We want to build a 10-inch FPV quadcopter for survey and rescue crews who fly an instrument or a supply pack out to places they can't walk to. They fly it by radio through analogue 5.8 GHz goggles. The load is up to 3 kg. It hangs underneath on four M3 screws, 139 mm apart across the craft and 62 mm along it, and can be 90 mm tall. It may need a servo channel of its own. The crews' six-cell packs (25.2 V full, about 1 kg, up to 150 x 50 mm) go on top and have XT60 plugs. Plan on 15,000 craft a year.

With the propellers on, it has to go into a transport box 650 mm square inside. Keep it under 1.4 kg without the battery. Fully loaded, it should still pull one and a half times its own weight for five seconds, and the frame should stand a 3 g pull-out. Loaded landings at 0.5 m/s are normal. They fly in dry weather, up to 40 °C.

The pilot needs to look anywhere from straight down to 35 degrees up while flying, and get from one end to the other in half a second. Keep the front propellers out of the middle 90 degrees of the picture. Things will break in the field, so a crew must be able to change an arm with hand tools and no soldering iron. They should also be able to take the payload mounting off without loosening the rest of the frame.

**Design reasoning**

**What the loads come to**

I put the craft at 1.3 kg, the pack at 1 kg and the payload at 3 kg: 5.3 kg, or 52 N. Each rotor hovers at 13 N. A 3 g pull-out needs 39 N a rotor, so I size the frame for 40 N.

Four 254 mm discs cover 0.203 m². Hovering takes 52^1.5 / √(2 x 1.225 x 0.203) = 530 W ideally, and about 970 W at 55% overall efficiency. That is 45 A at 21.6 V. Lifting 1.5 times the weight takes 45 x 1.5^1.5 = 83 A.

**How far apart the rotors stand**

The camera must sit ahead of the body, or the propellers fill its picture. I put it between the front discs, so its width sets the rotor spacing. The nose is 70.5 mm across its pivot screws. Motors at ±166 mm leave 78 mm between discs, and the craft measures 586 mm over them.

Using the whole 650 mm box would put the motors at ±198 mm. The free arm would grow from 177 to 222 mm and bend twice as far, for room the nose doesn't need.

**Arms that can be changed**

A frame cut as one X has fewer joints, but one broken arm scraps it. I use four separate arms, held between a 3 mm lower plate and a 3 mm clamp plate by two M3 bolts each. The forked root slides out past the head of a screw that holds the electronics. To change an arm, the crew cut its ties, undo the motor, brace and root screws, and leave the motor hanging on its soldered leads.

The arms are 7 mm thick and taper from 20 to 13 mm. At the outer root bolt, 40 N x 189.5 mm acts on 16.4 x 7 mm of laminate: 57 MPa, against roughly 100 MPa for phenolic laminate. At 5 mm thick it would be 111 MPa.

The root bolts are only 11 mm apart, so a 2 mm brace on each side joins the front and rear arms and stops them swinging.

**Which laminate**

Plates, arms and braces are phenolic laminate, routed from sheet. All are flat profiles, so each needs one set-up and no form tool. Carbon-epoxy is about seven times stiffer, but it conducts. A motor lead chafed on a plate's edge could short to the frame, and the plates would partly screen the receiver's antenna just behind them.

The price is flexibility. At 40 N an arm end rises about 20 mm (40 x 177³ / (3 x 7,000 x 514)). With 132 g of motor and propeller on it, it swings at about 19 Hz, which is low for the attitude control. This is the design's largest risk. Carbon sheet to the same outlines is the fallback. Before release the craft must fly on a tether, empty and fully loaded, and if the control sets the arms swinging, the arms alone change to carbon, at 50 Hz at best (19 x √7, if the phenolic plates didn't give). Their leads then need sleeves, the tethered flights must be repeated, and the landing must be worked out again, since stiffer arms pass on a harder blow.

**Standing over a payload**

Legs under the body would take the payload's room, so each arm carries one. They put the belly plate's underside 104 mm above the ground. Each leg is two 4 mm arcs round an open window, moulded in PA6-GF30. Two pegs locate it and three cable ties hold it.

A 0.5 m/s landing brings 0.66 J. If the arms alone absorb it, they bend 8 mm and each foot sees about 67 N, or 5 g. A 90 mm payload then keeps about 6 mm of air, less what the legs and the belly plate give.

The belly plate has four countersunk screws of its own and passes over the arm bolts' heads. It comes off alone.

**Holding the pack**

On a bare plate the pack could slip off, hit someone and bring the craft down. Two 20 mm hook-and-loop straps go round it, through slots in the top plate 55 mm ahead of the middle and 55 mm behind it. There they pass clear of the stacked boards and above the leads. A 1 mm silicone pad lies under the pack.

Upside down at 3 g, 30 N hangs on four strap sides, 7.5 N each. Along the craft only friction holds the pack. Straps drawn to 20 N a side give 4 x 20 x 0.5 = 40 N, if the pad grips with a coefficient of 0.5.

A 1 kg pack of 150 x 50 mm is about 60 mm tall, which leaves a 70 mm tail on a 300 mm strap. The buckle goes in the middle of the pack's top. Even if the tail comes unstuck, it then ends about 20 mm short of the nearest disc. On a lower pack the crew must cut the tail to 60 mm.

**Drive and current**

Each propeller sits directly on a bought 3115 motor of 900 rpm/V. Hovering needs about 0.24 N m (200 W at the shaft, at 8,100 rpm). For five seconds, 1.5 times the weight needs about 0.36 N m, just above the motor's rated 0.35 N m; its peak is 0.67 N m. Reduction gears would add mass for torque the motor already has.

Four motors at 65 A could draw 260 A through a 60 A plug. The flight controller must therefore hold their sum to 60 A steadily and 120 A for five seconds. This firmware setting is essential.

The speed controller has 40 V switches. At 33 A a motor they lose about 4 x 33² x 2 x 0.85 mΩ x 1.5 = 11 W by conduction when hot. The board stands 7 mm above the floor so that air passes beneath. The flight controller sits above it on silicone grommets. The stack's screws end 27 mm above the floor, which settles the 28 mm between decks.

**Tilting the camera**

Moving only the camera would need a large window in a fixed box. I tilt the whole box, with a 13 g servo inside whose horn is fixed in the left cheek (left and right are as seen from the front). The right side turns on a 6 mm sleeve. The range is 40° up to 90° down. At 600°/s that takes 0.22 s.

I estimate the box at 50 g, with its centre within 20 mm of the axis. It needs 0.03 N m at 3 g, against 0.06 N m rated.

Box and lid are ASA, which stands sunlight. The cheeks and tail mount are PA6-GF30 for stiffness. At 15,000 a year, injection moulds suit all of them.

**Leads that must miss the propellers**

Three leads run along the top of each arm under ties. The battery leads pass over the video transmitter to an upright XT60 in the tail. A spare servo lead waits under the front right arm.

The camera and servo leads are tied to the floor behind the nose, with one fold of slack for the tilt. Left a little long, they could reach a front propeller. They are tied with the camera fully down, then checked with it up.

**Building it**

The arms go between the plates first, then the standoffs, belly plate, braces and motors. The transmitter, speed controller and flight controller follow, then the tail with its plug already wired. The nose is built aside and lowered over its standoffs. Legs and ties come next. The current limit is set and the motors tested before the top plate, the pack's pad and straps, and the propellers go on.

**Check against the brief**

- Under 1.4 kg: not shown yet. My estimate of 1.3 kg, leads included, leaves only 0.1 kg, so a complete craft must be weighed before release.
- 650 mm box: met, 586 mm.
- Payload pattern and 90 mm height: met, with 104 mm clear before the arms sag under load, which takes about 2 mm.
- Pack of 150 x 50 mm: the room is met, with 58 mm free between the middle screw heads. The straps and pad hold it at 3 g by the sums above; to be tested before release with a 30 N pull each way.
- 1.5 times the weight for five seconds: 83 A is within the limit; to be tested in flight.
- 3 g pull-out: to be tested. The arm has a margin of 1.8, but the plates' joints need a load test. The current limit holds a powered pull-out to about 1.9 g ((120 / 45)^(2/3)), so 3 g is a case for the frame only.
- Landing at 0.5 m/s: to be tested, also with the feet dragging.
- Camera range and time: range met; 0.22 s to be tested with the leads fitted.
- Clear picture: met. The discs begin about 54° off the camera's axis at the worst tilt. A very wide lens will still see them.
- Arm change and payload mounting: met.
- Spare servo channel: met.
- Analogue 5.8 GHz goggles: met, with an analogue camera and a 5.8 GHz transmitter.
- 40 °C: to be tested. The speed controller relies on the rotors' air and mustn't run at high current on a bench without a fan.

design.py (build123d, millimetres) builds the pieces and their assembly, and ends with product, the parts list, where each made piece names the folder of its shop programs. Its other words: bodies: what moves as one, the first standing still; joins: how the copies of a body hold; joints: a tree, each at 0 in the pose drawn; cables: drawn only; order: each copy with the way it comes from, and how far; show: about six seconds of the product at work; carries: the load of its use; yearly: how many are made in a year; spec: the ratings, loads, sizes and flows of such a product; drives: what moves each axis; tools: tool points with their payload; balances: it walks, flies, swims or balances. Part 1 of 2:

FILE: design.py
import math

from build123d import *


# Heights
LEG_H = 110
ARM_T = 7
LOWER_T = 3
CLAMP_T = 3
PLATE_T = 2  # top plate and braces
BELLY_T = 3  # as thick as the arm bolts' heads are high
STANDOFF_L = 28
Z_ARM = LEG_H  # underside of the arms
Z_DECK = Z_ARM + ARM_T  # top of the arms
Z_FLOOR = Z_DECK + LOWER_T  # floor of the body
Z_TOP = Z_FLOOR + STANDOFF_L  # underside of the top plate
Z_CLAMP = Z_ARM - CLAMP_T
Z_BELLY = Z_CLAMP - BELLY_T

# Fasteners. Screws in metal threads without a nylon collar are set with medium thread locker
M3, M3_PITCH, M3_CORE = 3, 0.5, 2.5
M3_HOLE = 3.2
HEAD_HOLE, SUNK_HEAD = 6.5, 6.7  # clears an ISO 4762 M3 head; takes an ISO 10642 M3 head
NUT_H, LOCK_NUT_H = 2.4, 4  # ISO 10511 M3: its flats, and over its collar
WASHER_T = 0.5  # ISO 7089 M3
PRESS_NUT_SHANK, PRESS_NUT_H = 4.2, 1.5  # its knurl bites into the laminate; drawn at the size of its hole
INSERT_D, INSERT_L = 4, 4  # heat-set: its 4.6 knurl melts in; drawn at the size of its hole
SPACER_D, SPACER_L = 6, 3
TAPPING_PILOT, TAPPING_HOLE, TAPPING_L, TAPPING_BOSS = 1.8, 2.5, 6.5, 4.8  # ST2.2

# Mouldings
DRAFT, SEAT_DRAFT = 1, 0.6  # the smaller on sleeves and what is moulded with them
MOULD_PLAY, LEAD_IN, INSIDE_R, FLOOR_R = 0.2, 0.6, 0.8, 0.7  # a side; on what enters first; between walls; round a pocket's floor

# Rotor layout: a true X
MOTOR_XY = 166
MOTOR_R = MOTOR_XY * math.sqrt(2)
CORNERS = [(1, -1), (1, 1), (-1, 1), (-1, -1)]  # front right, rear right, rear left, front left
ROTORS = ["front right rotor", "rear right rotor", "rear left rotor", "front left rotor"]
BLADE_ANGLES = [24, 111, 82, 27]

# Body plates
BODY_HALF = 33.5
NOSE_Y, NOTCH_Y, TAIL_Y = -123, -108, 118.5
WAIST = 28
DECK_OUTLINE = [  # right half from nose to tail: x, y, corner radius
    (19, NOTCH_Y, 6), (23.5, NOSE_Y, 4), (BODY_HALF, NOSE_Y, 6), (BODY_HALF, -46, 2), (43, -44, 3), (47, -31.5, 5), (WAIST, 0, 5),
    (47, 31.5, 5), (43, 44, 3), (BODY_HALF, 46, 2), (BODY_HALF, 91, 12), (24.5, 115, 6), (11.5, TAIL_Y, 2)]
TAIL_NOTCH = (11.5, 102, 7)
STANDOFF_D, STANDOFF_THREAD, STANDOFF_CHAMFER = 6, 9, 0.3
FRONT_POST, MID_POST, REAR_POST = (27.5, -117), 32, (17.5, 113)
CHEVRONS, CHEVRON_PITCH, CHEVRON_Y = 10, 16.7, 97.5
CHEVRON_HALF, CHEVRON_DROP, CHEVRON_W = 16.3, 17.5, 5.5
MOUNT_X, MOUNT_Y, MOUNT_PITCH = 12, -86.5, 27  # accessory holes in the top plate's nose
TAB_X, TAB_L, TAB_W, TAB_RELIEF = 40.5, 6, 1.6, 3.4  # dog-bone slots in the lobes
STACK = 30.5  # standard square of controller stacks and video transmitters
ROOT_BOLT = 24  # x and y of the inner arm bolts
VENT_D = 16
KEY_HOLE = 4  # lets a hex key reach the stack screws
CLAMP_LOBE = [(WAIST, 0, 5), (45, 31, 5), (41.5, 41.5, 5), (31, 45, 5)]  # a quarter of the clamp plate
BELLY_L, BELLY_W, BELLY_R = 156, 76, 7
BELLY_HOLES = (139, 62)
BELLY_SCREW = 22  # its own four screws stand between the arms

# Battery straps and pad
PACK_W, PACK_H = 50, 60  # a six-cell pack of 1 kg
PACK_PAD = (48, 140, 1)
STRAP_W, STRAP_T, STRAP_SLOT, STRAP_Y = 20, 1, 3.5, 55  # one ahead of the stack, one behind it
STRAP_X = PACK_W / 2 + STRAP_SLOT / 2 - 0.25  # middle of its slots, close beside the pack
STRAP_ROOM = PLATE_T + PACK_PAD[2] + PACK_H  # height inside the closed strap
STRAP_BUCKLE = (12, 25, 2)

# Arm: x runs out from the middle of the craft
ARM_ROOT_W, ARM_TIP_W = 20, 13
ARM_TAPER = (35, 205)
ARM_MITRE = 0.2  # the four mitred roots stop this short of the middle
PAD_D, PAD_BLEND = 34, 22
SHAFT_HOLE = 9
FORK_W = 6.5  # the forked root slides out past the stack screw's head
LUG_EDGE, LUG_R = 19.5, 5
PEG_X, PEG_HOLE = (133, 168), 4.2  # for the leg's pegs

# Brace
BRACE_OUT, BRACE_IN, BRACE_WAIST = 125.5, 108, 112.5  # x of its edges
BRACE_CLEAR = 9  # its ends stand this far from the arm's middle
BRACE_BOLTS = [(121, 101), (112.5, 92.5)]
BRACE_SLOT = [(118.3, 78, 4.8), (118.8, 60, 3.4)]  # x, y and width of the slot's two ends

# Leg: x as on the arm, z from the floor
LEG_W, LEG_T, LEG_BAR = 10, 4, 3  # width; thickness of the two arcs and the sole; of the bar under the arm
LEG_BOW = [(112, LEG_H), (122, 55), (156, 0)]  # the inner arc, down to the sole
LEG_STRUT = [(177.5, 0), (177.5, 3), (158, 55), (196, LEG_H)]  # the toe, and the outer arc up from it
LEG_R, HEEL_R = 1.2, 20  # in the window's corners and round the toe; where the inner arc runs into the sole
PEG_D, PEG_H = 4, 6

# Cable ties and motor leads
TIE_W, TIE_T, TIE_HEAD = 3.6, 1.1, (4.6, 6, 5.5)
TIE_ROOT, TIE_INNER, TIE_MIDDLE, TIE_OUTER = 73, 119, 126, 178
LEAD_D = 3  # 16 AWG silicone wire
LEAD_TIE_Y, LEAD_TIE_HALF, LEAD_TIE_H, TIE_SLOT = -97, 4.5, 1.2, 1.8  # the tie that relieves the camera's plugs and keeps its leads out of the propellers
LEAD_TIE_X = LEAD_TIE_HALF + TIE_T / 2  # to the right, since the leads enter the box on its left
FOLD_R = 5.1  # the fold of slack that the leads need for the whole tilt

# Motor 3115: z from its mounting face
MOTOR_D, MOTOR_H, MOTOR_STUD = 37.3, 30, 16
MOTOR_BASE_D, MOTOR_BASE_T, MOTOR_BOLTS = 32, 4, 19  # four M3 on a 19 mm circle
MOTOR_TUBE_D, MOTOR_TUBE_H = 15, 25
BEARING_D, BEARING_W, SHAFT_D = 12, 4, 6  # MR126ZZ
BEARING_Z = (1, MOTOR_TUBE_H - BEARING_W)
STATOR_D, STATOR_L, STATOR_Z, SLOTS = 31, 15, 8.5, 12
TOOTH_W, YOKE_D, SHOE_T = 2.4, 18, 1
COIL_T = 2  # height of the end turns
POLES, MAGNET_T, AIR_GAP = 14, 1.8, 0.25
RING_Z, BELL_Z, SPOKES, SEAT_D = 5.5, 26, 6, 16
RING_BORE = STATOR_D + 2 * (AIR_GAP + MAGNET_T)
SLEEVE_END = 27  # where the leads leave their sleeve
M5 = 5

# Propeller 10 x 5 x 3
PROP_R, PROP_PITCH, BLADES = 127, 127, 3
HUB_D, HUB_H, HUB_BORE, HUB_DRAFT = 18, 9, 5.1, 1
HUB_POCKETS, POCKET_R, POCKET_D, POCKET_DEPTH = 6, 5.8, 3.2, 6.5  # cored from below
BLADE_RISE, BLADE_LAND = 7, 0.6
UNDERCAMBER = 0.035  # hollow of the underside, as a share of the chord
BLADE = [  # radius, leading edge, trailing edge, thickness over the lands
    (6, 5, -4.5, 2.6), (12, 7.5, -6.5, 2.5), (20, 9.7, -8.5, 2.2), (30, 11.2, -9, 2), (45, 12.2, -7.8, 1.8), (60, 12.4, -6, 1.6),
    (80, 11.8, -4, 1.3), (100, 9.9, -2.8, 1), (113, 7.8, -2.3, 0.8), (122, 5.6, -2.1, 0.6), (PROP_R, 2.2, -2, 0.4)]
PROP_WASHER_D, PROP_WASHER_T, PROP_NUT_H = 15, 1, 5.2

# Controller stack
BOARD_T, GROMMET_HOLE, GROMMET_D, GROMMET_LIP = 1.6, 4, 6, 2.5
ESC_W, ESC_L, ESC_Y = 56, 76, 5  # its middle lies behind the stack's
FC_W, FC_L, BOARD_R = 42, 50, 4
GROMMET_H = BOARD_T + 2 * GROMMET_LIP
Z_ESC = Z_FLOOR + PRESS_NUT_H + SPACER_L + GROMMET_LIP  # air passes under its switches
Z_FC = Z_ESC + GROMMET_H + SPACER_L
PHASE_X, PHASE_ROWS = 21.2, (3, 9, 22)  # motor pads along both sides
BATTERY_PAD, BATTERY_HOLE = (7.5, 36), 3  # the leads' tinned ends go through the board
CAP_D, CAP_L, CAP_AT, CAP_PITCH, CAP_LEG, CAP_HOLE = 10, 16, (21.5, 36.5), 5, 0.6, 0.9
SOCKET_DEEP, SOCKET_H, SOCKET_INSET, PLUG_OUT, SH_LEAD = 4.3, 2.9, 0.8, 2, 0.8  # JST SH, 1 mm pitch
HEADER_PITCH, HEADER_PIN, HEADER_HOLE, HEADER_BAR, HEADER_TAIL = 2.54, 0.64, 1, 1.5, 3  # angled pin header for servo plugs
HEADER_Y, HEADER_X = -20.5, {"servo": 5, "spare": 14}
LINK_X, CAMERA_X = -6, -6  # sockets on the front edges
USB_X, USB_PEGS = -17.3, (2.6, 2.9, 0.65)  # USB-C socket on the left edge; x, y and size of its pegs
FC_REAR = {"receiver": -7, "buzzer": 0, "video": 7.5}  # x of the sockets

# Radios and buzzer
VTX_Y, VTX_SIZE, VTX_SINK = 63, 36, (23, 32, 5)
Z_VTX = Z_FLOOR + SPACER_L
RX_AT, RX_SIZE = (-26, 80), (11, 18, 4)
BUZZER_AT, BUZZER_D, BUZZER_H = (-26, 60), 9, 5.5
SPARE_R, SERVO_PLUG = 94, (8, 14, 2.6)  # the spare plug waits under the front right arm, clear of the payload

# Tail: z from the floor of the body
SLEEVE_D, SLEEVE_BORE, SLEEVE_GAP = 10, STANDOFF_D + MOULD_PLAY, 28  # the bore at its narrowest; half the angle of the gap for the plug's ears
XT60_Y, XT60_Z, XT60_SIZE, XT60_PINS = 111, 21, (15.7, 8.1, 16), 7.2  # Amass XT60E-M
XT60_CUP, XT60_CUP_L, SHRINK_L = 4.5, 4.5, 7  # solder cups and their sleeves
XT60_EARS, XT60_HOLES = (27, 6.5, 2.5), 20.5
XT60_PLAY = 0.15
TAIL_BLOCK = (18.4, 104.5, 118, 31)  # width, front, back, top
TAIL_WALL, SHELF_W, SHELF_END, RIB_END = 2.5, 21, 130.5, 126.5
SMA_AT, SMA_RISE, SMA_D, SMA_WALL = (0, 125, 26), 55, 6.35, 2.5  # SMA, 1/4-36 UNS
SMA_FLATS, SMA_FLANGE, SMA_POCKET, SMA_HOLE = 8, 2, 8.2, 6.6  # the socket's hexagon is keyed between two ribs under the shelf
WHIP = [(0, 0, 24), (3, -1, 55), (10, -1, 88), (20, 0, 120), (35, 3, 153)]  # the antenna's mast, from the SMA face
WHIP_D, CAP_RED_D, CAP_RED_H = 4.4, 18, 14
DIPOLE_Y, DIPOLE_Z, DIPOLE_L, DIPOLE_D = 121, 4, 72, 1.6
DIPOLE_BODY = (18, 4)

# Camera box: about its pivot, before it is tilted
PIVOT_Y, PIVOT_Z, TILT = -169, Z_FLOOR + STANDOFF_L / 2, 12
BOX_HALF, BOX_FRONT, BOX_BACK, BOX_LOW, BOX_HIGH = 29.25, -33.5, 13.5, -24.5, 14.5  # at the lid; the draft narrows it to the right
BOX_WALL, BOX_R, BOX_CHAMFER = 1.6, 1.5, 3
BOX_MID = ((BOX_FRONT + BOX_BACK) / 2, (BOX_LOW + BOX_HIGH) / 2)
LID_T, LID_FLANGE, LID_RAKE = 4, 1.5, 17  # its front edge rakes back, and leaves the flange
LID_WALL, LIP_T, LIP_H, LUG_CORE = 2, 1.2, 3, (2.2, 5.5)  # the last: diameter and depth of the hole that cores out a lug
LID_SCREW, SPOT_FACE = (-21, -10), 0.4
LEAD_SLOT = (-4, 7, 13, 6)  # x, y, length, width
CAMERA_W, CAMERA_L, CAMERA_AXIS, LENS_D = 19, 13, (-15, -12), 14  # 19 mm micro camera, M2 in each side; y and z of those screws
POST_D, POST_BORE, POST_FLOOR, BOSS_D = 7.6, 4.6, 2, 9  # the camera's posts at their tips; bosses for inserts
PIVOT_L, PIVOT_BORE, PIVOT_RECESS = 4, SPACER_D + 0.1, 8  # the idle pivot: a sleeve in a reamed bore
CHEEK_X, CHEEK_T, CHEEK_HUB_T, CHEEK_BACK = BOX_HALF + 0.5, 2.75, 4.25, -96
CHEEK_HUB, HUB_WALL = (34, 26), 2.2  # length and height; the hub is cored to this wall from its inner face
CHEEK_FOOT = (26.5, -101)

# Micro servo: about its output, z from the underside of its ears
SERVO_L, SERVO_W, SERVO_UP, SERVO_DOWN, SERVO_AXIS = 22.8, 12.2, 6.8, 15.9, 6.1
SERVO_EARS, SERVO_EAR_T, SERVO_HOLES = 32.3, 2.5, 27.8
SERVO_BOSS_D, SERVO_GEAR_D, SERVO_GEAR_X, SPLINE_D, SPLINE_H = 11.6, 5.6, -6.6, 4.8, 3
SERVO_MID = SERVO_AXIS - SERVO_L / 2
SERVO_TOP = SERVO_UP + LID_T
HORN_HUB_D, HORN_L, HORN_W, HORN_T = 7.2, 18, 4.4, 1.5
HORN_TOP = SERVO_TOP + SPLINE_H + 1.2

UP = (Align.CENTER, Align.CENTER, Align.MIN)
DOWN = (Align.CENTER, Align.CENTER, Align.MAX)


def four(x, y):
    return [(sx * x, sy * y) for sx, sy in CORNERS]


def pair(x, y):
    return [(x, y), (-x, y)]


POSTS = four(MID_POST, MID_POST) + pair(*FRONT_POST) + pair(*REAR_POST)
STACK_HOLES = four(STACK / 2, STACK / 2)
ROOT_BOLTS = four(ROOT_BOLT, ROOT_BOLT)
BELLY_SCREWS = pair(BELLY_SCREW, 0) + [(0, BELLY_SCREW), (0, -BELLY_SCREW)]
VTX_HOLES = [(x, y + VTX_Y) for x, y in STACK_HOLES]
CAP_HOLES = [(x + dx, y) for x, y in pair(*CAP_AT) for dx, _ in pair(CAP_PITCH / 2, 0)]
HEADER_HOLES = [(x + k * HEADER_PITCH, HEADER_Y) for x in HEADER_X.values() for k in (-1, 0, 1)]


def rounded(corners):
    """A face through corners (x, y, radius)."""
    with BuildSketch() as face:
        with BuildLine():
            FilletPolyline([c[:2] for c in corners], radius=[c[2] for c in corners], close=True)
        make_face()
    return face.sketch if face.sketch.face().normal_at().Z > 0 else Sketch([-face.sketch.face()])


def mirrored(half):
    return half + [(-x, y, r) for x, y, r in reversed(half)]


def on_arm(x, y):
    """A place on the rear right arm, in the arm's own axes."""
    return (x + y) / math.sqrt(2), (x - y) / math.sqrt(2)


def arm_width(x):
    return ARM_ROOT_W + (ARM_TIP_W - ARM_ROOT_W) * (x - ARM_TAPER[0]) / (ARM_TAPER[1] - ARM_TAPER[0])


# Routed plates

def chevron():
    slope = math.atan2(CHEVRON_DROP, CHEVRON_HALF)
    with BuildSketch() as slot:
        for side in (1, -1):
            with Locations((side * CHEVRON_HALF / 2, -CHEVRON_DROP / 2)):
                SlotCenterToCenter(math.hypot(CHEVRON_HALF, CHEVRON_DROP), CHEVRON_W, rotation=side * math.degrees(slope))
        fillet(slot.vertices().filter_by_position(Axis.X, -0.1, 0.1).sort_by(Axis.Y)[-1], 1)
    return slot.sketch


def dog_bone():
    with BuildSketch() as slot:
        Rectangle(TAB_W, TAB_L - TAB_W)
        with GridLocations(0, TAB_L - TAB_W, 1, 2):
            SlotOverall(TAB_RELIEF, TAB_W)
    return slot.sketch


def make_top_plate():
    outline, vee, bone = rounded(mirrored(DECK_OUTLINE + [TAIL_NOTCH])), chevron(), dog_bone()
    with BuildPart() as plate:
        with BuildSketch():
            add(outline)
            with Locations([(0, CHEVRON_Y - k * CHEVRON_PITCH) for k in range(CHEVRONS)]):
                add(vee, mode=Mode.SUBTRACT)
            with Locations(four(TAB_X, MID_POST)):
                add(bone, mode=Mode.SUBTRACT)
            with Locations(four(STRAP_X, STRAP_Y)):  # for the battery straps
                SlotCenterToCenter(STRAP_W, STRAP_SLOT, rotation=90, mode=Mode.SUBTRACT)
            with Locations(pair(MOUNT_X, MOUNT_Y)):
                SlotOverall(TAB_L - 1, TAB_W, rotation=90, mode=Mode.SUBTRACT)
                with GridLocations(0, MOUNT_PITCH, 1, 2):
                    Circle(M3_HOLE / 2, mode=Mode.SUBTRACT)
            with Locations(POSTS):
                Circle(M3_HOLE / 2, mode=Mode.SUBTRACT)
        extrude(amount=PLATE_T)
    return plate.part


def make_lower_plate():
    outline = rounded(mirrored(DECK_OUTLINE))
    with BuildPart() as plate:
        with BuildSketch():
            add(outline)
            with Locations(POSTS + VTX_HOLES + pair(*CHEEK_FOOT)):
                Circle(M3_HOLE / 2, mode=Mode.SUBTRACT)
            with Locations(ROOT_BOLTS + STACK_HOLES):
                Circle(PRESS_NUT_SHANK / 2, mode=Mode.SUBTRACT)
            with Locations((0, LEAD_TIE_Y), *pair(2 * LEAD_TIE_X, LEAD_TIE_Y)):  # the lead tie takes two, whichever way up the plate lies
                SlotCenterToCenter(TIE_W, TIE_SLOT, rotation=90, mode=Mode.SUBTRACT)
            with Locations((0, VTX_Y + 8)):
                SlotOverall(2.5 * VENT_D, VENT_D, rotation=90, mode=Mode.SUBTRACT)  # air for the video transmitter
        extrude(amount=LOWER_T)
    return plate.part


def make_clamp_plate():
    turns = [(1, 0), (0, 1), (-1, 0), (0, -1)]
    outline = rounded([(c * x - s * y, s * x + c * y, r) for c, s in turns for x, y, r in CLAMP_LOBE])
    with BuildPart() as plate:
        with BuildSketch():
            add(outline)
            with Locations(POSTS[:4] + ROOT_BOLTS):
                Circle(M3_HOLE / 2, mode=Mode.SUBTRACT)
            with Locations(STACK_HOLES):
                Circle(KEY_HOLE / 2, mode=Mode.SUBTRACT)
            with Locations(BELLY_SCREWS):
                Circle(PRESS_NUT_SHANK / 2, mode=Mode.SUBTRACT)
        extrude(amount=CLAMP_T)
    return plate.part


def make_belly_plate():
    """Lies with its payload face up."""
    with BuildPart() as plate:
        with BuildSketch():
            RectangleRounded(BELLY_L, BELLY_W, BELLY_R)
            with GridLocations(*BELLY_HOLES, 2, 2):
                Circle(M3_HOLE / 2, mode=Mode.SUBTRACT)
            with Locations(POSTS[:4] + ROOT_BOLTS):  # passes over the heads of the arm bolts
                Circle(HEAD_HOLE / 2, mode=Mode.SUBTRACT)
            with Locations(STACK_HOLES):
                Circle(KEY_HOLE / 2, mode=Mode.SUBTRACT)
        extrude(amount=BELLY_T)
        with Locations([(x, y, BELLY_T) for x, y in BELLY_SCREWS]):
            CounterSinkHole(M3_HOLE / 2, SUNK_HEAD / 2, BELLY_T, 90)
    return plate.part


def make_arm():
    root, tip = ARM_ROOT_W / 2, ARM_TIP_W / 2
    inner, outer = BRACE_IN * math.sqrt(2), BRACE_OUT * math.sqrt(2)  # the lug follows the brace's edges
    near, far = inner - BRACE_CLEAR, outer - BRACE_CLEAR
    lug = [(far + 2, arm_width(far + 2) / 2, LUG_R), (outer - LUG_EDGE, LUG_EDGE, 3), (inner - LUG_EDGE + 3, LUG_EDGE, 2), (near - 7, arm_width(near - 7) / 2, LUG_R)]
    neck = [(ARM_TAPER[1], tip, PAD_BLEND), (MOTOR_R - PAD_D / 4, PAD_D / 2, PAD_D / 2), (MOTOR_R + PAD_D / 2, PAD_D / 2, PAD_D / 2)]
    fork = [(FORK_W / 2 + ARM_MITRE, FORK_W / 2, 1), (STACK / math.sqrt(2) + FORK_W / 2, FORK_W / 2, 3)]
    shoulder = [(ARM_TAPER[0], root, 50), (root + ARM_MITRE, root, 2)] + fork
    outline = rounded([(x, -y, r) for x, y, r in shoulder[::-1] + neck] + neck[::-1] + lug + shoulder)
    with BuildPart() as arm:
        with BuildSketch():
            add(outline)
            with Locations([on_arm(ROOT_BOLT, ROOT_BOLT), on_arm(MID_POST, MID_POST)] + [on_arm(*bolt) for bolt in BRACE_BOLTS]):
                Circle(M3_HOLE / 2, mode=Mode.SUBTRACT)
            with Locations([(x, 0) for x in PEG_X]):
                Circle(PEG_HOLE / 2, mode=Mode.SUBTRACT)
            with Locations((MOTOR_R, 0)):
                Circle(SHAFT_HOLE / 2, mode=Mode.SUBTRACT)
                with PolarLocations(MOTOR_BOLTS / 2, 4, 45):
                    Circle(M3_HOLE / 2, mode=Mode.SUBTRACT)
        extrude(amount=ARM_T)
    return arm.part


def make_brace():
    back = BRACE_CLEAR * math.sqrt(2)
    (x0, y0, w0), (x1, y1, w1) = BRACE_SLOT
    with BuildPart() as brace:
        with BuildSketch() as outline:
            with BuildLine():
                Polyline((BRACE_IN, BRACE_IN - back), (BRACE_OUT, BRACE_OUT - back), (BRACE_OUT, back - BRACE_OUT), (BRACE_IN, back - BRACE_IN))
                ThreePointArc((BRACE_IN, back - BRACE_IN), (BRACE_WAIST, 0), (BRACE_IN, BRACE_IN - back))
            make_face()
            fillet(outline.vertices(), 2.5)
            for end in (1, -1):
                with Locations([(x, end * y) for x, y in BRACE_BOLTS]):
                    Circle(M3_HOLE / 2, mode=Mode.SUBTRACT)
                with BuildLine():
                    Line((x0 - w0 / 2, end * y0), (x1 - w1 / 2, end * y1))
                    ThreePointArc((x1 - w1 / 2, end * y1), (x1, end * (y1 - w1 / 2)), (x1 + w1 / 2, end * y1))
                    Line((x1 + w1 / 2, end * y1), (x0 + w0 / 2, end * y0))
                    ThreePointArc((x0 + w0 / 2, end * y0), (x0, end * (y0 + w0 / 2)), (x0 - w0 / 2, end * y0))
                make_face(mode=Mode.SUBTRACT)
        extrude(amount=PLATE_T, dir=(0, 0, 1))
    return brace.part


# Turned and moulded pieces

def make_standoff():
    with BuildPart() as post:
        Cylinder(STANDOFF_D / 2, STANDOFF_L, align=UP)
        chamfer(post.edges().filter_by(GeomType.CIRCLE), STANDOFF_CHAMFER)
        Hole(M3_CORE / 2)
        with Locations((0, 0, STANDOFF_L), Rot(180, 0, 0)):
            Hole(M3 / 2, STANDOFF_THREAD)
    return post.part


def drafted(profile, depth, angle=DRAFT):
    """The profile drawn out along its normal, with sides that lean in by angle."""
    plane = Plane(profile.faces()[0])
    with BuildPart() as prism:
        extrude(profile, amount=depth)
        draft(prism.faces() - prism.faces().filter_by(plane), plane, math.copysign(angle, depth))
    return prism.part


def round_floor(tool, floor):
    """The tool for a pocket, with the edges of its face in the plane floor rounded."""
    with BuildPart() as pocket:
        add(tool)
        fillet([edge for edge in pocket.edges() if all(floor.contains(edge @ t, 0.01) for t in (0, 0.5, 1))], FLOOR_R)
    return pocket.part


def kinks(face):
    """The vertices at which a face's outline turns a corner."""
    edges = face.outer_wire().order_edges()
    return [face.vertices().sort_by_distance(after @ 0)[0] for before, after in zip(edges, edges[1:] + edges[:1]) if (before % 1).get_angle(after % 0) > 1]


def lean(depth, angle=DRAFT):
    return depth * math.tan(math.radians(angle))


def make_leg():
    """Lies flat as it is moulded: x along the arm, y up."""
    bow, strut, corner = ThreePointArc(*LEG_BOW), ThreePointArc(*LEG_STRUT[1:]), (Align.MIN, Align.MIN)
    toe, end, height = LEG_STRUT[1], LEG_STRUT[-1][0], LEG_H + 1  # the seat is cut flat from a bar that stands a little higher
    with BuildSketch() as window:
        with Locations(bow.arc_center):
            Circle(bow.radius - LEG_T)
        with Locations(strut.arc_center):
            Circle(strut.radius + LEG_T, mode=Mode.SUBTRACT)
        with Locations((0, LEG_T)):
            Rectangle(end, LEG_H - LEG_T - LEG_BAR, align=corner, mode=Mode.INTERSECT)
        heel, *corners = window.vertices().sort_by_distance(LEG_BOW[-1])
        fillet(heel, HEEL_R - LEG_T)
        for place in corners:
            fillet(window.vertices().sort_by_distance(place)[0], LEG_R)
    with BuildPart() as leg:
        with BuildSketch() as profile:
            Rectangle(end, height, align=corner)
            with Locations(bow.arc_center):
                Circle(bow.radius, mode=Mode.INTERSECT)
            with Locations(strut.arc_center):
                Circle(strut.radius, mode=Mode.SUBTRACT)
            with Locations((toe[0], 0)):
                Rectangle(end, 2 * toe[1], align=corner, mode=Mode.SUBTRACT)
            with Locations((end, height)):  # a blunt nose
                Rectangle(2 * LEG_W, height - LEG_H + LEG_BAR / 2, align=(Align.MAX, Align.MAX))
            fillet(profile.vertices().filter_by_position(Axis.X, toe[0] - 1, toe[0] + 1).sort_by(Axis.Y)[:2], LEG_R)
            fillet(profile.vertices().sort_by_distance(LEG_BOW[-1])[0], HEEL_R)
            add(window.sketch, mode=Mode.SUBTRACT)
        extrude(amount=LEG_W / 2, both=True, taper=DRAFT)
        split(bisect_by=Plane.XZ.offset(-LEG_H), keep=Keep.TOP)
        with Locations([Location((x, LEG_H, 0), (-90, 0, 0)) for x in PEG_X]):
            Cone(PEG_D / 2, PEG_D / 2 - lean(PEG_H, SEAT_DRAFT), PEG_H, align=UP)
        chamfer(leg.edges().group_by(Axis.Y)[-1], LEAD_IN)
    return leg.part


# The propellers, as sold

def blade_edges(row):
    """The lower corners (y, z) of a blade section: trailing, then leading."""
    r, lead, trail, thick = row
    rise = min((lead - trail) * PROP_PITCH / (2 * math.pi * r), BLADE_RISE, 0.42 * (lead - trail))
    middle = (HUB_H - BLADE_LAND) / 2 - thick / 5
    return (trail, middle - rise / 2), (lead, middle + rise / 2)


def blade_underside(row, u):
    """The point (y, z) of the underside at share u of the chord, from the trailing edge."""
    (y0, z0), (y1, z1) = blade_edges(row)
    return y0 + u * (y1 - y0), z0 + u * (z1 - z0) + 4 * u * (1 - u) * UNDERCAMBER * (y1 - y0)


def blade_section(row, hand):
    """An undercambered aerofoil, thickest a third behind its leading edge."""
    shares, heights = (0, 0.2, 0.45, 0.67, 0.88, 1), (0, 0.45, 0.87, 1, 0.66, 0)
    face = [(hand * y, z) for y, z in (blade_underside(row, u) for u in shares)]
    back = [(y, z + BLADE_LAND + h * row[3]) for (y, z), h in zip(face, heights)]
    with BuildSketch(Plane.YZ.offset(row[0])) as section:
        with BuildLine():
            Spline(back)
            Line(back[-1], face[-1])
            Spline(face[::-1])
            Line(face[0], back[0])
        make_face()
    return section.sketch


def propeller(hand):
    """hand 1 turns anticlockwise seen from above; -1 is its mirror image."""
    sections = [blade_section(row, hand) for row in BLADE]
    with BuildPart() as blade:
        loft(sections)
    with BuildPart() as prop:
        with BuildSketch(Plane.XY.offset(HUB_H / 2)):
            Circle(HUB_D / 2)
        extrude(amount=HUB_H / 2, both=True, taper=HUB_DRAFT)
        with PolarLocations(0, BLADES):
            add(blade.part)
        Cylinder(HUB_BORE / 2, HUB_H, align=UP, mode=Mode.SUBTRACT)
        with PolarLocations(POCKET_R, HUB_POCKETS):
            Cone(POCKET_D / 2, POCKET_D / 2 - POCKET_DEPTH * math.tan(math.radians(HUB_DRAFT)), POCKET_DEPTH, align=UP, mode=Mode.SUBTRACT)
    return prop.part


def make_propeller_ccw():
    return propeller(1)


def make_propeller_cw():
    return propeller(-1)


# The nose and the tail

BOX_SIDE = Plane.YZ.offset(LID_T - BOX_HALF)  # the open side of the box, where the lid seats
BOX_SIZE, BOX_L = (BOX_BACK - BOX_FRONT, BOX_HIGH - BOX_LOW), 2 * BOX_HALF - LID_T
LID_FLOOR = BOX_SIDE.offset(LID_WALL - LID_T)
LIP_INSET = BOX_WALL + MOULD_PLAY
RAKE_ANGLE = math.degrees(math.atan2(LID_RAKE, BOX_SIZE[1]))
PILOT_DEPTH = SERVO_UP - SERVO_EAR_T + LID_T - LID_WALL  # of the servo's screws, down to the lid's floor
LID_LUGS = [(LID_SCREW[1], BOX_MID[1] + side * (BOX_SIZE[1] / 2 - LIP_INSET - TAPPING_BOSS / 2)) for side in (1, -1)]
LID_SCREWS = [Location((*LID_SCREW, z), (turn, 0, 0)) for z, turn in ((BOX_HIGH - SPOT_FACE, 0), (BOX_LOW + SPOT_FACE, 180))]


def box_outline(inset, radius=0.0):
    with BuildSketch() as outline:
        with Locations(BOX_MID):
            Rectangle(BOX_SIZE[0] - 2 * inset, BOX_SIZE[1] - 2 * inset)
        if radius:
            fillet(outline.vertices(), radius)
    return outline.sketch


def box_body(inset, radius):
    """The outside of the box or, inset by the wall, its room."""
    prism = drafted(BOX_SIDE * box_outline(inset), BOX_L - inset)
    with BuildPart() as body:
        add(prism)
        chamfer(body.edges().group_by(Axis.X)[-1].sort_by(Axis.Z)[0], BOX_CHAMFER - inset / 2)  # bevel along the lower right edge
        fillet(body.edges() - body.faces().sort_by(Axis.X)[0].edges(), radius)
    return body.part


def camera_post(side, root):
    """A post from the camera's side out to a wall at x = side * root."""
    with BuildPart() as post:
        with Locations(Location((side * CAMERA_W / 2, *CAMERA_AXIS), (0, side * 90, 0))):
            Cone(POST_D / 2, POST_D / 2 + lean(root - CAMERA_W / 2), root - CAMERA_W / 2, align=UP)
    return post.part


def post_bore(side):
    """The way for a camera screw and its driver."""
    depth = BOX_HALF - CAMERA_W / 2 - POST_FLOOR
    with BuildPart() as bore:
        with Locations(Location((side * (BOX_HALF - depth), *CAMERA_AXIS), (0, side * 90, 0))):
            Cone(POST_BORE / 2, POST_BORE / 2 + lean(depth), depth, align=UP)
            Cylinder(TAPPING_HOLE / 2, POST_FLOOR, align=DOWN)
    return bore.part


def box_room():
    hollow, post = box_body(BOX_WALL, INSIDE_R), camera_post(1, BOX_HALF - BOX_WALL)
    with BuildPart() as room:
        add(hollow)
        add(post, mode=Mode.SUBTRACT)
        with Locations(Plane.YZ.offset(BOX_HALF - BOX_WALL)):  # boss for the pivot's insert
            Cone(BOSS_D / 2, BOSS_D / 2 + lean(INSERT_L), INSERT_L, align=DOWN, mode=Mode.SUBTRACT)
        fillet([edge for root in room.faces().sort_by(Axis.X)[-1].inner_wires() for edge in root.edges()], INSIDE_R)
    return room.part


def make_camera_box():
    outside, room, bore = box_body(0, BOX_R), box_room(), post_bore(1)
    with BuildPart() as box:
        add(outside)
        add([room, bore], mode=Mode.SUBTRACT)
        with Locations(Plane.YZ.offset(BOX_HALF)):
            Hole(INSERT_D / 2, BOX_WALL + INSERT_L)
        with Locations(Location((0, BOX_FRONT, CAMERA_AXIS[1]), (90, 0, 0))):
            CounterSinkHole(LENS_D / 2 + MOULD_PLAY, LENS_D / 2 + 2, 2 * BOX_WALL, 120)
        with Locations(LID_SCREWS):
            Cylinder(TAPPING_BOSS / 2, SPOT_FACE, align=UP, mode=Mode.SUBTRACT)
            Cylinder(TAPPING_HOLE / 2, BOX_WALL, align=DOWN, mode=Mode.SUBTRACT)
        with BuildSketch(Plane.XY.offset(BOX_HIGH)):
            with Locations(LEAD_SLOT[:2]):
                SlotOverall(*LEAD_SLOT[2:])
        extrude(amount=-2 * BOX_WALL, mode=Mode.SUBTRACT)
    return box.part


def lid_rake(grow=0.0):
    """All that lies ahead of the lid's raked edge."""
    with BuildSketch() as wedge:
        with Locations(Location((BOX_FRONT, BOX_HIGH), RAKE_ANGLE)):
            with Locations((grow, 0)):
                Rectangle(2 * LID_RAKE, 3 * BOX_SIZE[1], align=(Align.MAX, Align.CENTER))
    return wedge.sketch


def make_box_lid():
    """The left side of the camera box, a shallow tray; it carries the servo and the camera's other post."""
    within, ears = LIP_INSET + LIP_T, [SERVO_MID + side * SERVO_HOLES / 2 for side in (1, -1)]
    pad_h, lug_h, root = SERVO_UP - SERVO_EAR_T, LID_SCREW[0] + TAPPING_BOSS / 2 - BOX_SIDE.origin.X, BOX_HALF - LID_T
    outline, ahead, post, bore = box_outline(within), lid_rake(LID_WALL), camera_post(-1, root), post_bore(-1)
    plate = drafted(BOX_SIDE * box_outline(0, BOX_R), -LID_T)
    rake = drafted(Plane.YZ.offset(-BOX_HALF) * lid_rake(), LID_T - LID_FLANGE)
    lip, mouth = drafted(BOX_SIDE * box_outline(LIP_INSET, INSIDE_R), LIP_H), drafted(BOX_SIDE * box_outline(within, 2 * INSIDE_R), LIP_H, -DRAFT)
    with BuildSketch() as pads:  # for the servo's ears
        for z, wall in zip(ears, (BOX_HIGH - within + LIP_T, BOX_LOW + within - LIP_T)):
            inner = z + math.copysign(SERVO_HOLES / 2 - SERVO_L / 2 - MOULD_PLAY, SERVO_MID - z)
            with Locations((0, (inner + wall) / 2)):
                RectangleRounded(TAPPING_BOSS, abs(wall - inner), INSIDE_R)
    with BuildSketch() as lugs:  # for the lid screws
        with Locations(LID_LUGS):
            RectangleRounded(TAPPING_BOSS, TAPPING_BOSS, INSIDE_R)
    with BuildSketch() as plan:  # the well behind the raked edge; a web ties the post to it
        add(outline)
        add(ahead, mode=Mode.SUBTRACT)
        fillet(plan.vertices(), 2 * INSIDE_R)
        add([pads.sketch, lugs.sketch], mode=Mode.SUBTRACT)
        with Locations(Location(CAMERA_AXIS, RAKE_ANGLE)):
            Circle(POST_D / 2 + lean(root - CAMERA_W / 2), mode=Mode.SUBTRACT)
            Rectangle(POST_D, POST_D + 2 * lean(root - CAMERA_W / 2), align=(Align.MAX, Align.CENTER), mode=Mode.SUBTRACT)
        fillet(kinks(plan.face()), INSIDE_R)
    well = round_floor(drafted(BOX_SIDE * plan.sketch, LID_WALL - LID_T), LID_FLOOR)
    bosses = [drafted(BOX_SIDE * face, height) for sketch, height in ((pads.sketch, pad_h), (lugs.sketch, lug_h)) for face in sketch.faces()]
    with BuildPart() as lid:
        add([plate, lip])
        chamfer(lid.edges().group_by(Axis.X)[-1], LEAD_IN)
        add([rake, mouth, well], mode=Mode.SUBTRACT)
        add(bosses + [post])
        add(bore, mode=Mode.SUBTRACT)
        with Locations(BOX_SIDE.offset(pad_h)):
            with Locations([(0, z) for z in ears]):
                Cone(TAPPING_PILOT / 2 - lean(PILOT_DEPTH, SEAT_DRAFT), TAPPING_PILOT / 2, PILOT_DEPTH, align=DOWN, mode=Mode.SUBTRACT)
        with BuildSketch(BOX_SIDE):  # keyhole for the servo's gear covers
            Circle(SERVO_BOSS_D / 2 + MOULD_PLAY)
            with Locations((0, SERVO_GEAR_X)):
                Circle(SERVO_GEAR_D / 2 + MOULD_PLAY)
        extrude(amount=-LID_T, mode=Mode.SUBTRACT)
        with Locations(LID_SCREWS):
            Hole(TAPPING_PILOT / 2, TAPPING_L + 1)
        with Locations([Location((-BOX_HALF, y, z), (0, -90, 0)) for y, z in LID_LUGS]):
            Cone(LUG_CORE[0] / 2 - lean(LUG_CORE[1]), LUG_CORE[0] / 2, LUG_CORE[1], align=DOWN, mode=Mode.SUBTRACT)
    return lid.part


def hub_outline(inset=0.0):
    with BuildSketch() as outline:
        with Locations((PIVOT_Y + (CHEEK_HUB[0] - CHEEK_HUB[1]) / 2, STANDOFF_L / 2)):
            SlotOverall(*(size - 2 * inset for size in CHEEK_HUB))
    return outline.sketch


def hub_pocket(side):
    """Cores the hub out round the pivot and, in the left cheek, beside the servo's horn."""
    outline = hub_outline(HUB_WALL)
    with BuildSketch() as pocket:
        add(outline)
        with Locations((PIVOT_Y, STANDOFF_L / 2)):
            Circle(PIVOT_RECESS / 2 + LIP_T, mode=Mode.SUBTRACT)
            if side < 0:
                Rectangle(CHEEK_HUB[0], HORN_W + 2 * LIP_T, align=(Align.MIN, Align.CENTER), mode=Mode.SUBTRACT)
                fillet(pocket.vertices().filter_by_position(Axis.X, PIVOT_Y + 1, 0).filter_by_position(Axis.Y, STANDOFF_L / 2 - HORN_W, STANDOFF_L / 2 + HORN_W), INSIDE_R)
    return pocket.sketch


def cheek(side):
    """A camera cheek on its standoff, z from the floor of the body; side 1 is the right one. Its sides lean in from half its height."""
    half, out = STANDOFF_L / 2, side * (CHEEK_X + CHEEK_HUB_T)
    post, foot = (side * FRONT_POST[0], FRONT_POST[1]), (side * CHEEK_FOOT[0], CHEEK_FOOT[1])
    with BuildSketch(Plane.XY.offset(half)) as plan:
        with Locations((side * (CHEEK_X + CHEEK_T / 2), CHEEK_BACK)):
            Rectangle(CHEEK_T, CHEEK_BACK - PIVOT_Y + STANDOFF_L, align=(Align.CENTER, Align.MAX))
        with Locations(post):
            Circle(SLEEVE_D / 2 - MOULD_PLAY)
        fillet(plan.vertices().sort_by_distance(post)[:2], 2 * INSIDE_R)
    halves = [drafted(plan.sketch, depth, SEAT_DRAFT) for depth in (half, -half)]
    hub, floor = Plane.YZ.offset(out) * hub_outline(), Plane.YZ.offset(out - side * HUB_WALL)
    pocket = round_floor(extrude(floor * hub_pocket(side), amount=CHEEK_HUB_T - HUB_WALL, dir=(-side, 0, 0)), floor)
    with BuildPart() as part:
        add(halves)
        with BuildSketch(Plane.YZ):  # the round nose
            with Locations((PIVOT_Y, half)):
                Rectangle(STANDOFF_L, STANDOFF_L, align=(Align.MAX, Align.CENTER))
                Circle(half, mode=Mode.SUBTRACT)
        extrude(amount=out, mode=Mode.SUBTRACT)
        extrude(hub, amount=-side * HUB_WALL)
        add(pocket, mode=Mode.SUBTRACT)
        with Locations(foot):
            Cone(BOSS_D / 2, BOSS_D / 2 + lean(half, SEAT_DRAFT), half, align=UP)
            Cylinder(INSERT_D / 2, INSERT_L, align=UP, mode=Mode.SUBTRACT)
        with Locations((*foot, INSERT_L)):  # the boss is cored on above its insert
            Cone(INSERT_D / 2, INSERT_D / 2 - lean(half - INSERT_L, SEAT_DRAFT), half - INSERT_L, align=UP, mode=Mode.SUBTRACT)
        with Locations((*post, half), Location((*post, half), (180, 0, 0))):
            Cone(SLEEVE_BORE / 2, SLEEVE_BORE / 2 + lean(half, SEAT_DRAFT), half, align=UP, mode=Mode.SUBTRACT)
        with Locations(post):
            Cone(SLEEVE_BORE / 2 + LEAD_IN, SLEEVE_BORE / 2, LEAD_IN, align=UP, mode=Mode.SUBTRACT)
        with Locations(Location((out, PIVOT_Y, half), (0, side * 90, 0))):
            if side > 0:  # runs on the pivot sleeve, with a little silicone grease
                CounterBoreHole(PIVOT_BORE / 2, PIVOT_RECESS / 2, out - BOX_HALF - PIVOT_L + 2 * MOULD_PLAY, CHEEK_HUB_T)
            else:  # takes the servo horn
                Hole(HORN_HUB_D / 2 + MOULD_PLAY, CHEEK_HUB_T)
        if side < 0:
            with BuildSketch(Plane.YZ.offset(SERVO_TOP - BOX_HALF - HORN_TOP + HORN_T)):
                with Locations((PIVOT_Y + (HORN_L - HORN_W / 2) / 2, half)):
                    SlotCenterToCenter(HORN_L - HORN_W / 2, HORN_W + 2 * MOULD_PLAY)
            extrude(amount=-CHEEK_HUB_T, mode=Mode.SUBTRACT)
    return part.part


def make_right_cheek():
    return cheek(1)


def make_left_cheek():
    return cheek(-1)


SMA_FACE = Location(SMA_AT, (SMA_RISE - 90, 0, 0))  # z along the antenna
SHELF_UNDER = Plane(SMA_FACE).offset(-SMA_WALL)


def xt60_outline(grow=0.0):
    """The keyed section of an XT60: two corners are cut off."""
    with BuildSketch() as outline:
        Rectangle(XT60_SIZE[0] + 2 * grow, XT60_SIZE[1] + 2 * grow)
        chamfer(outline.vertices().group_by(Axis.X)[0], 2.4)
    return outline.sketch


def make_tail_mount():
    """Holds the battery plug, the video antenna's socket and the receiver's dipole. Its sides lean in from the top of its sleeves."""
    width, front, back, top = TAIL_BLOCK
    deck, shoulder = Plane.XY.offset(STANDOFF_L), XT60_Z + XT60_EARS[2]  # the plug comes from below, and its ears bear on the shoulder
    ear = math.degrees(math.atan2(XT60_Y - REAR_POST[1], XT60_HOLES / 2 - REAR_POST[0]))
    with BuildSketch(deck) as plan:  # sleeve, back wall and rib of the right side
        with Locations(REAR_POST):
            Circle(SLEEVE_D / 2)
        with Locations((SMA_POCKET / 2, back - TAIL_WALL)):
            Rectangle(REAR_POST[0] - SMA_POCKET / 2, TAIL_WALL, align=(Align.MIN, Align.MIN))
            Rectangle(TAIL_WALL, RIB_END - back + TAIL_WALL, align=(Align.MIN, Align.MIN))
        fillet(plan.vertices().sort_by_distance((SMA_POCKET / 2 + TAIL_WALL, back))[0], INSIDE_R)
    with BuildSketch(deck) as block:
        with Locations((0, (front + back) / 2)):
            Rectangle(XT60_EARS[0] + 2, back - front)
        fillet(block.vertices().group_by(Axis.Y)[0], 3)
    with BuildSketch(deck) as collar:
        with Locations((0, front)):
            Rectangle(width, back - front - TAIL_WALL / 4, align=(Align.CENTER, Align.MIN))
        fillet(collar.vertices().group_by(Axis.Y)[0], 3)
    with BuildSketch() as ledge:
        with Locations((0, back - TAIL_WALL / 2)):
            Rectangle(SHELF_W, SHELF_END - back + TAIL_WALL / 2, align=(Align.CENTER, Align.MIN))
    wing = split(drafted(plan.sketch, -STANDOFF_L, SEAT_DRAFT), SHELF_UNDER.offset(SMA_WALL / 2), Keep.BOTTOM)
    wedge = split(drafted(ledge.sketch, top, SEAT_DRAFT), Plane(SMA_FACE), Keep.BOTTOM)
    shelf = split(wedge, SHELF_UNDER) + split(wedge, deck)
    head = [drafted(block.sketch, shoulder - STANDOFF_L, SEAT_DRAFT), drafted(collar.sketch, top - STANDOFF_L, SEAT_DRAFT), shelf]
    pocket = drafted(Pos(0, XT60_Y, top) * xt60_outline(XT60_PLAY - lean(top - shoulder, SEAT_DRAFT) / 2), shoulder - top, -SEAT_DRAFT)
    mouth = drafted(Pos(0, XT60_Y, shoulder) * xt60_outline(XT60_PLAY + 0.4), 0.4, 45)
    with BuildSketch(Plane.YZ) as bevel:  # way for the socket's hexagon
        Polygon((back - TAIL_WALL / 2, shoulder), (back, shoulder), (back, shoulder + TAIL_WALL), align=None)
    head[0] -= extrude(bevel.sketch, amount=SMA_POCKET / 2 + TAIL_WALL / 2, both=True)
    with BuildSketch() as slit:  # way for one of the plug's ears
        with Locations(Location(REAR_POST, ear)):
            Polygon((0, 0), *((SLEEVE_D / 2 + 0.2, side * lean(SLEEVE_D / 2, SLEEVE_GAP)) for side in (-1, 1)), align=None)
    wing -= drafted(Pos(0, 0, shoulder) * slit.sketch, -shoulder, -SEAT_DRAFT)
    with BuildPart() as mount:
        add(wing)
        mirror(about=Plane.YZ)
        add(head)
        add([pocket, mouth], mode=Mode.SUBTRACT)
        with Locations(SMA_FACE):
            Hole(SMA_HOLE / 2, SMA_WALL)
        with Locations([(x, y, shoulder) for x, y in pair(XT60_HOLES / 2, XT60_Y)]):
            Cylinder(TAPPING_PILOT / 2, STANDOFF_L - shoulder, align=UP, mode=Mode.SUBTRACT)
        with BuildSketch(Plane.YZ):  # notches for the dipole
            with Locations((DIPOLE_Y, DIPOLE_Z)):
                Circle(DIPOLE_BODY[1] / 2 + XT60_PLAY)
                Trapezoid(DIPOLE_BODY[1] + 2 * (XT60_PLAY + lean(DIPOLE_Z, 5)), DIPOLE_Z, 85, align=(Align.CENTER, Align.MAX))
        extrude(amount=SHELF_W / 2, both=True, mode=Mode.SUBTRACT)
        with Locations(pair(*REAR_POST)):
            Cone(SLEEVE_BORE / 2 + lean(STANDOFF_L, SEAT_DRAFT), SLEEVE_BORE / 2, STANDOFF_L, align=UP, mode=Mode.SUBTRACT)
    return mount.part


# Circuit boards

def board(width, length, middle=0):
    with BuildSketch() as outline:
        with Locations((0, middle)):
            RectangleRounded(width, length, BOARD_R)
        with Locations(STACK_HOLES):
            Circle(GROMMET_HOLE / 2, mode=Mode.SUBTRACT)
    return outline.sketch


def make_speed_controller():
    outline = board(ESC_W, ESC_L, ESC_Y)
    with BuildPart() as pcb:
        extrude(outline, amount=BOARD_T)
        with Locations(CAP_HOLES):
            Cylinder(CAP_HOLE / 2, BOARD_T, align=UP, mode=Mode.SUBTRACT)
        with Locations(pair(*BATTERY_PAD)):
            Cylinder(BATTERY_HOLE / 2, BOARD_T, align=UP, mode=Mode.SUBTRACT)
    return pcb.part


def make_flight_controller():
    outline = board(FC_W, FC_L)
    with BuildPart() as pcb:
        extrude(outline, amount=BOARD_T)
        with Locations([(USB_X + USB_PEGS[0], side * USB_PEGS[1]) for side in (1, -1)]):
            Cylinder(USB_PEGS[2] / 2, BOARD_T, align=UP, mode=Mode.SUBTRACT)
        with Locations(HEADER_HOLES):
            Cylinder(HEADER_HOLE / 2, BOARD_T, align=UP, mode=Mode.SUBTRACT)
    return pcb.part


# The motor, as sold: +x points away from its leads

def ring(outer, inner, height, z=0.0):
    with BuildPart() as part:
        with BuildSketch(Plane.XY.offset(z)):
            Circle(outer / 2)
            Circle(inner / 2, mode=Mode.SUBTRACT)
        extrude(amount=height)
    return part.part


def make_motor_base():
    with BuildPart() as base:
        with BuildSketch():
            Circle(MOTOR_BASE_D / 2)
            with PolarLocations(MOTOR_BASE_D / 2, 4):
                Circle(6, mode=Mode.SUBTRACT)
            with PolarLocations(MOTOR_BOLTS / 2, 4, 45):
                Circle(M3 / 2, mode=Mode.SUBTRACT)
        extrude(amount=MOTOR_BASE_T)
        Cylinder(MOTOR_TUBE_D / 2, MOTOR_TUBE_H, align=UP)
        Cylinder(BEARING_D / 2 - 1, MOTOR_TUBE_H, align=UP, mode=Mode.SUBTRACT)  # the step between the bearings
        Cylinder(BEARING_D / 2, BEARING_Z[0] + BEARING_W, align=UP, mode=Mode.SUBTRACT)
        with Locations((0, 0, BEARING_Z[1])):
            Cylinder(BEARING_D / 2, BEARING_W, align=UP, mode=Mode.SUBTRACT)
    return base.part


def make_motor_bearing():
    with BuildPart() as bearing:
        Cylinder(BEARING_D / 2, BEARING_W, align=UP)
        Cylinder(SHAFT_D / 2 + 0.02, BEARING_W, align=UP, mode=Mode.SUBTRACT)
        with BuildSketch(Plane.XY, Plane.XY.offset(BEARING_W - 0.3)):  # shields
            Circle(BEARING_D / 2 - 0.8)
            Circle(SHAFT_D / 2 + 0.8, mode=Mode.SUBTRACT)
        extrude(amount=0.3, mode=Mode.SUBTRACT)
    return bearing.part

def make_motor_stator():
    with BuildPart() as stator:
        with BuildSketch(Plane.XY.offset(STATOR_Z)):
            Circle(STATOR_D / 2)
            Circle(STATOR_D / 2 - SHOE_T, mode=Mode.SUBTRACT)
            with PolarLocations(STATOR_D / 2, SLOTS, 180 / SLOTS):
                Rectangle(4 * SHOE_T, 1.6, mode=Mode.SUBTRACT)
            with PolarLocations((STATOR_D + YOKE_D) / 4 - SHOE_T / 2, SLOTS):
                Rectangle((STATOR_D - YOKE_D) / 2, TOOTH_W)
            Circle(YOKE_D / 2)
            Circle(MOTOR_TUBE_D / 2, mode=Mode.SUBTRACT)
        extrude(amount=STATOR_L)
    return stator.part


def make_motor_windings():
    inner, outer = YOKE_D / 2 + 0.2, STATOR_D / 2 - SHOE_T - 0.4
    with BuildPart() as coil:
        for r in (inner, outer):
            with BuildSketch(Plane.YZ.offset(r)):
                with Locations((0, STATOR_Z + STATOR_L / 2)):
                    RectangleRounded(2 * r * math.tan(math.pi / SLOTS) - 0.8, STATOR_L + 2 * COIL_T, 1.6)
        loft()
        with Locations(((inner + outer) / 2, 0, STATOR_Z)):
            Box(STATOR_D, TOOTH_W, STATOR_L, align=UP, mode=Mode.SUBTRACT)
    with BuildPart() as windings:
        with PolarLocations(0, SLOTS):
            add(coil.part)
        with BuildSketch(Plane.XY.offset(RING_Z)):  # the wires from coil to coil
            Circle(outer - 1.5)
            Circle(outer - 3.5, mode=Mode.SUBTRACT)
        extrude(amount=STATOR_Z - COIL_T - RING_Z + 0.5)
    return windings.part


def make_motor_sleeve():
    """Heat-shrink sleeve over the joints of the three leads."""
    with BuildPart() as sleeve:
        with BuildSketch(Plane.YZ.offset(-SLEEVE_END)):
            with Locations((0, LEAD_D / 2 + 0.4)):
                SlotOverall(3 * LEAD_D + 0.8, LEAD_D + 0.8)
        extrude(amount=SLEEVE_END - 13)
        with Locations((-12.2, 0, 1)):
            Box(2, 2 * LEAD_D, RING_Z - 1, align=UP)
    return sleeve.part


def make_motor_ring():
    return ring(MOTOR_D, RING_BORE, BELL_Z - RING_Z, RING_Z)


def make_motor_magnets():
    with BuildPart() as magnets:
        with BuildSketch(Plane.XY.offset(STATOR_Z)):
            Circle(RING_BORE / 2)
            Circle(RING_BORE / 2 - MAGNET_T, mode=Mode.SUBTRACT)
        extrude(amount=STATOR_L + 0.5)
        with Locations((0, 0, STATOR_Z)):
            with PolarLocations(RING_BORE / 2, POLES):  # fourteen arcs, spaced by a comb
                Box(4 * MAGNET_T, 1.2, STATOR_L, align=UP, mode=Mode.SUBTRACT)
    return magnets.part


def make_motor_bell():
    rim, seat = MOTOR_D / 2, SEAT_D / 2
    with BuildPart() as bell:
        with BuildSketch(Plane.XZ):
            Polygon((SHAFT_D / 2, MOTOR_TUBE_H), (SHAFT_D / 2 + 0.7, MOTOR_TUBE_H), (SHAFT_D / 2 + 0.7, BELL_Z), (seat, BELL_Z + 1), (rim - 3, BELL_Z + 0.3), (rim - 3, BELL_Z),
                    (rim, BELL_Z), (rim, BELL_Z + 0.8), (rim - 1.5, BELL_Z + 2.2), (seat, MOTOR_H - 0.6), (seat, MOTOR_H), (SHAFT_D / 2, MOTOR_H), align=None)
        revolve(axis=Axis.Z)
        with BuildSketch(Plane.XY.offset(BELL_Z)) as windows:
            Circle(rim - 2.6)
            Circle(seat + 0.5, mode=Mode.SUBTRACT)
            with PolarLocations(rim / 2, SPOKES):
                Rectangle(rim, 2.2, mode=Mode.SUBTRACT)
            fillet(windows.vertices(), 1.2)
        extrude(amount=MOTOR_H - BELL_Z, mode=Mode.SUBTRACT)
    return bell.part


def make_motor_shaft():
    with BuildPart() as shaft:
        with Locations((0, 0, BEARING_Z[0])):
            Cylinder(SHAFT_D / 2, MOTOR_H - BEARING_Z[0] - 0.2, align=UP)
            Cylinder(M5 / 2, MOTOR_H + MOTOR_STUD - BEARING_Z[0], align=UP)
            chamfer(shaft.edges().group_by(Axis.Z)[-1], 0.5)
            Cylinder(1, MOTOR_H + MOTOR_STUD, align=UP, mode=Mode.SUBTRACT)
            Cylinder(M3 / 2, 6, align=UP, mode=Mode.SUBTRACT)
    return shaft.part


def make_motor_retainer():
    """The screw with its washer that keeps the bell on."""
    with BuildPart() as screw:
        with Locations((0, 0, BEARING_Z[0])):
            Cylinder(M3 / 2, 5, align=UP)
            Cylinder(SHAFT_D / 2 + 0.7, 0.6, align=DOWN)
            Cylinder(2.75, 2, align=DOWN)
        with BuildSketch(Plane.XY.offset(BEARING_Z[0] - 2)):
            RegularPolygon(1, 6, major_radius=False)
        extrude(amount=1.3, mode=Mode.SUBTRACT)
    return screw.part


# Servo and camera, as sold

def make_servo_case():
    with BuildPart() as case:
        with BuildSketch(Plane.XY.offset(-SERVO_DOWN)):
            with Locations((SERVO_MID, 0)):
                RectangleRounded(SERVO_L, SERVO_W, 0.6)
        extrude(amount=SERVO_DOWN + SERVO_UP)
        with BuildSketch():
            with Locations((SERVO_MID, 0)):
                RectangleRounded(SERVO_EARS, SERVO_W, 1)
                with GridLocations(SERVO_HOLES, 0, 2, 1):
                    Circle(1.15, mode=Mode.SUBTRACT)
        extrude(amount=SERVO_EAR_T)
        with BuildSketch(Plane.XY.offset(SERVO_UP)):
            Circle(SERVO_BOSS_D / 2)
            with Locations((SERVO_GEAR_X, 0)):
                Circle(SERVO_GEAR_D / 2)
        extrude(amount=SERVO_TOP - SERVO_UP)
        with Locations((0, 0, SERVO_TOP)):
            Hole(SPLINE_D / 2 + 0.05, 4)
    return case.part


def make_servo_output():
    with BuildPart() as output:
        with Locations((0, 0, SERVO_TOP + SPLINE_H)):
            Cylinder(SPLINE_D / 2, SPLINE_H + 3.9, align=DOWN)  # 21-tooth spline
            Hole(1, 4.5)
    return output.part


def make_servo_horn():
    with BuildPart() as horn:
        with BuildSketch(Plane.XY.offset(HORN_TOP)):
            with Locations(((HORN_L - HORN_W / 2) / 2, 0)):
                SlotCenterToCenter(HORN_L - HORN_W / 2, HORN_W)
            with Locations((2 * HORN_L / 3, 0)):
                with GridLocations(2.5, 0, 4, 1):
                    Circle(0.6, mode=Mode.SUBTRACT)
        extrude(amount=-HORN_T)
        with Locations((0, 0, HORN_TOP)):
            Cylinder(HORN_HUB_D / 2, HORN_TOP - SERVO_TOP - 0.5, align=DOWN)
            Hole(1.1, SPLINE_H)
        with Locations((0, 0, SERVO_TOP)):
            Cylinder(SPLINE_D / 2, SPLINE_H, align=UP, mode=Mode.SUBTRACT)
    return horn.part


LENS_TIP = CAMERA_AXIS[0] - BOX_FRONT + 1


def make_camera():
    """About its side screws, looking along -y."""
    with BuildPart() as camera:
        Box(CAMERA_W, CAMERA_L, CAMERA_W)
        fillet(camera.edges().filter_by(Axis.Y), 2)
        with Locations(Plane.XZ):
            Cylinder(LENS_D / 2 - 1, LENS_TIP, align=UP)  # M12 lens
            with Locations((0, 0, LENS_TIP)):
                Cylinder(LENS_D / 2, 6, align=DOWN)
                Hole(LENS_D / 2 - 1.5, 1.5)
        for side in (1, -1):
            with Locations(Location((side * CAMERA_W / 2, 0, 0), (0, side * 90, 0))):
                Hole(1, 4)
    return camera.part


def make_camera_glass():
    with BuildPart() as glass:
        with Locations(Plane.XZ.offset(LENS_TIP - 1.5)):
            Cone(LENS_D / 2 - 1.5, LENS_D / 2 - 4, 1.3, align=UP)
    return glass.part


# Radios, plugs and other bought electrics

def make_video_transmitter():
    with BuildPart() as vtx:
        with BuildSketch():
            RectangleRounded(VTX_SIZE, VTX_SIZE, 3)
            with Locations(STACK_HOLES):
                Circle(M3_HOLE / 2, mode=Mode.SUBTRACT)
        extrude(amount=BOARD_T)
        with Locations((0, 0, BOARD_T)):
            Box(*VTX_SINK, align=UP)
        with Locations((0, 0, BOARD_T + 2.5)):
            with GridLocations(3, 0, 7, 1):
                Box(1.6, VTX_SINK[1], VTX_SINK[2], align=UP, mode=Mode.SUBTRACT)
    return vtx.part


def make_receiver():
    with BuildPart() as receiver:
        Box(*RX_SIZE, align=UP)
        fillet(receiver.edges().filter_by(Axis.Y), 1)
    return receiver.part


def make_dipole():
    with BuildPart() as dipole:
        with Locations(Plane.YZ):
            Cylinder(DIPOLE_D / 2, DIPOLE_L)
            Cylinder(DIPOLE_BODY[1] / 2, DIPOLE_BODY[0])
    return dipole.part


def make_buzzer():
    with BuildPart() as buzzer:
        Cylinder(BUZZER_D / 2, BUZZER_H, align=UP)
        with Locations((0, 0, BUZZER_H)):
            Hole(1, 1.5)
    return buzzer.part


def make_capacitor():
    """Stands on the speed controller, z from that board's top."""
    with BuildPart() as can:
        Cylinder(CAP_D / 2, CAP_L, align=UP)
        fillet(can.edges().filter_by(GeomType.CIRCLE), 0.6)
        with Locations(pair(CAP_PITCH / 2, 0)):
            Cylinder(CAP_LEG / 2, BOARD_T + 0.8, align=DOWN)
    return can.part


def make_battery_plug():
    body, mouth = xt60_outline(), Pos(0, 0, XT60_SIZE[2]) * xt60_outline(-0.9)
    with BuildPart() as plug:
        with BuildSketch():
            SlotOverall(*XT60_EARS[:2])
            with Locations(pair(XT60_HOLES / 2, 0)):
                Circle(TAPPING_HOLE / 2, mode=Mode.SUBTRACT)
        extrude(amount=XT60_EARS[2])
        extrude(body, amount=XT60_SIZE[2])
        extrude(mouth, amount=-8, mode=Mode.SUBTRACT)
        with Locations(pair(XT60_PINS / 2, 0)):
            Cylinder(1.75, XT60_SIZE[2] - 1, align=UP)
            Cylinder(XT60_CUP / 2, XT60_CUP_L, align=DOWN)
    return plug.part


def sh_connector(ways):
    """A JST SH socket with its keyed plug; the socket's mouth is at y = 0 and the leads leave toward -y."""
    with BuildPart() as connector:
        Box(ways + 2, SOCKET_DEEP, SOCKET_H, align=(Align.CENTER, Align.MIN, Align.MIN))
        with Locations((0, 0, 0.5)):
            Box(ways + 1, PLUG_OUT, SOCKET_H - 0.9, align=(Align.CENTER, Align.MAX, Align.MIN))
    return connector.part
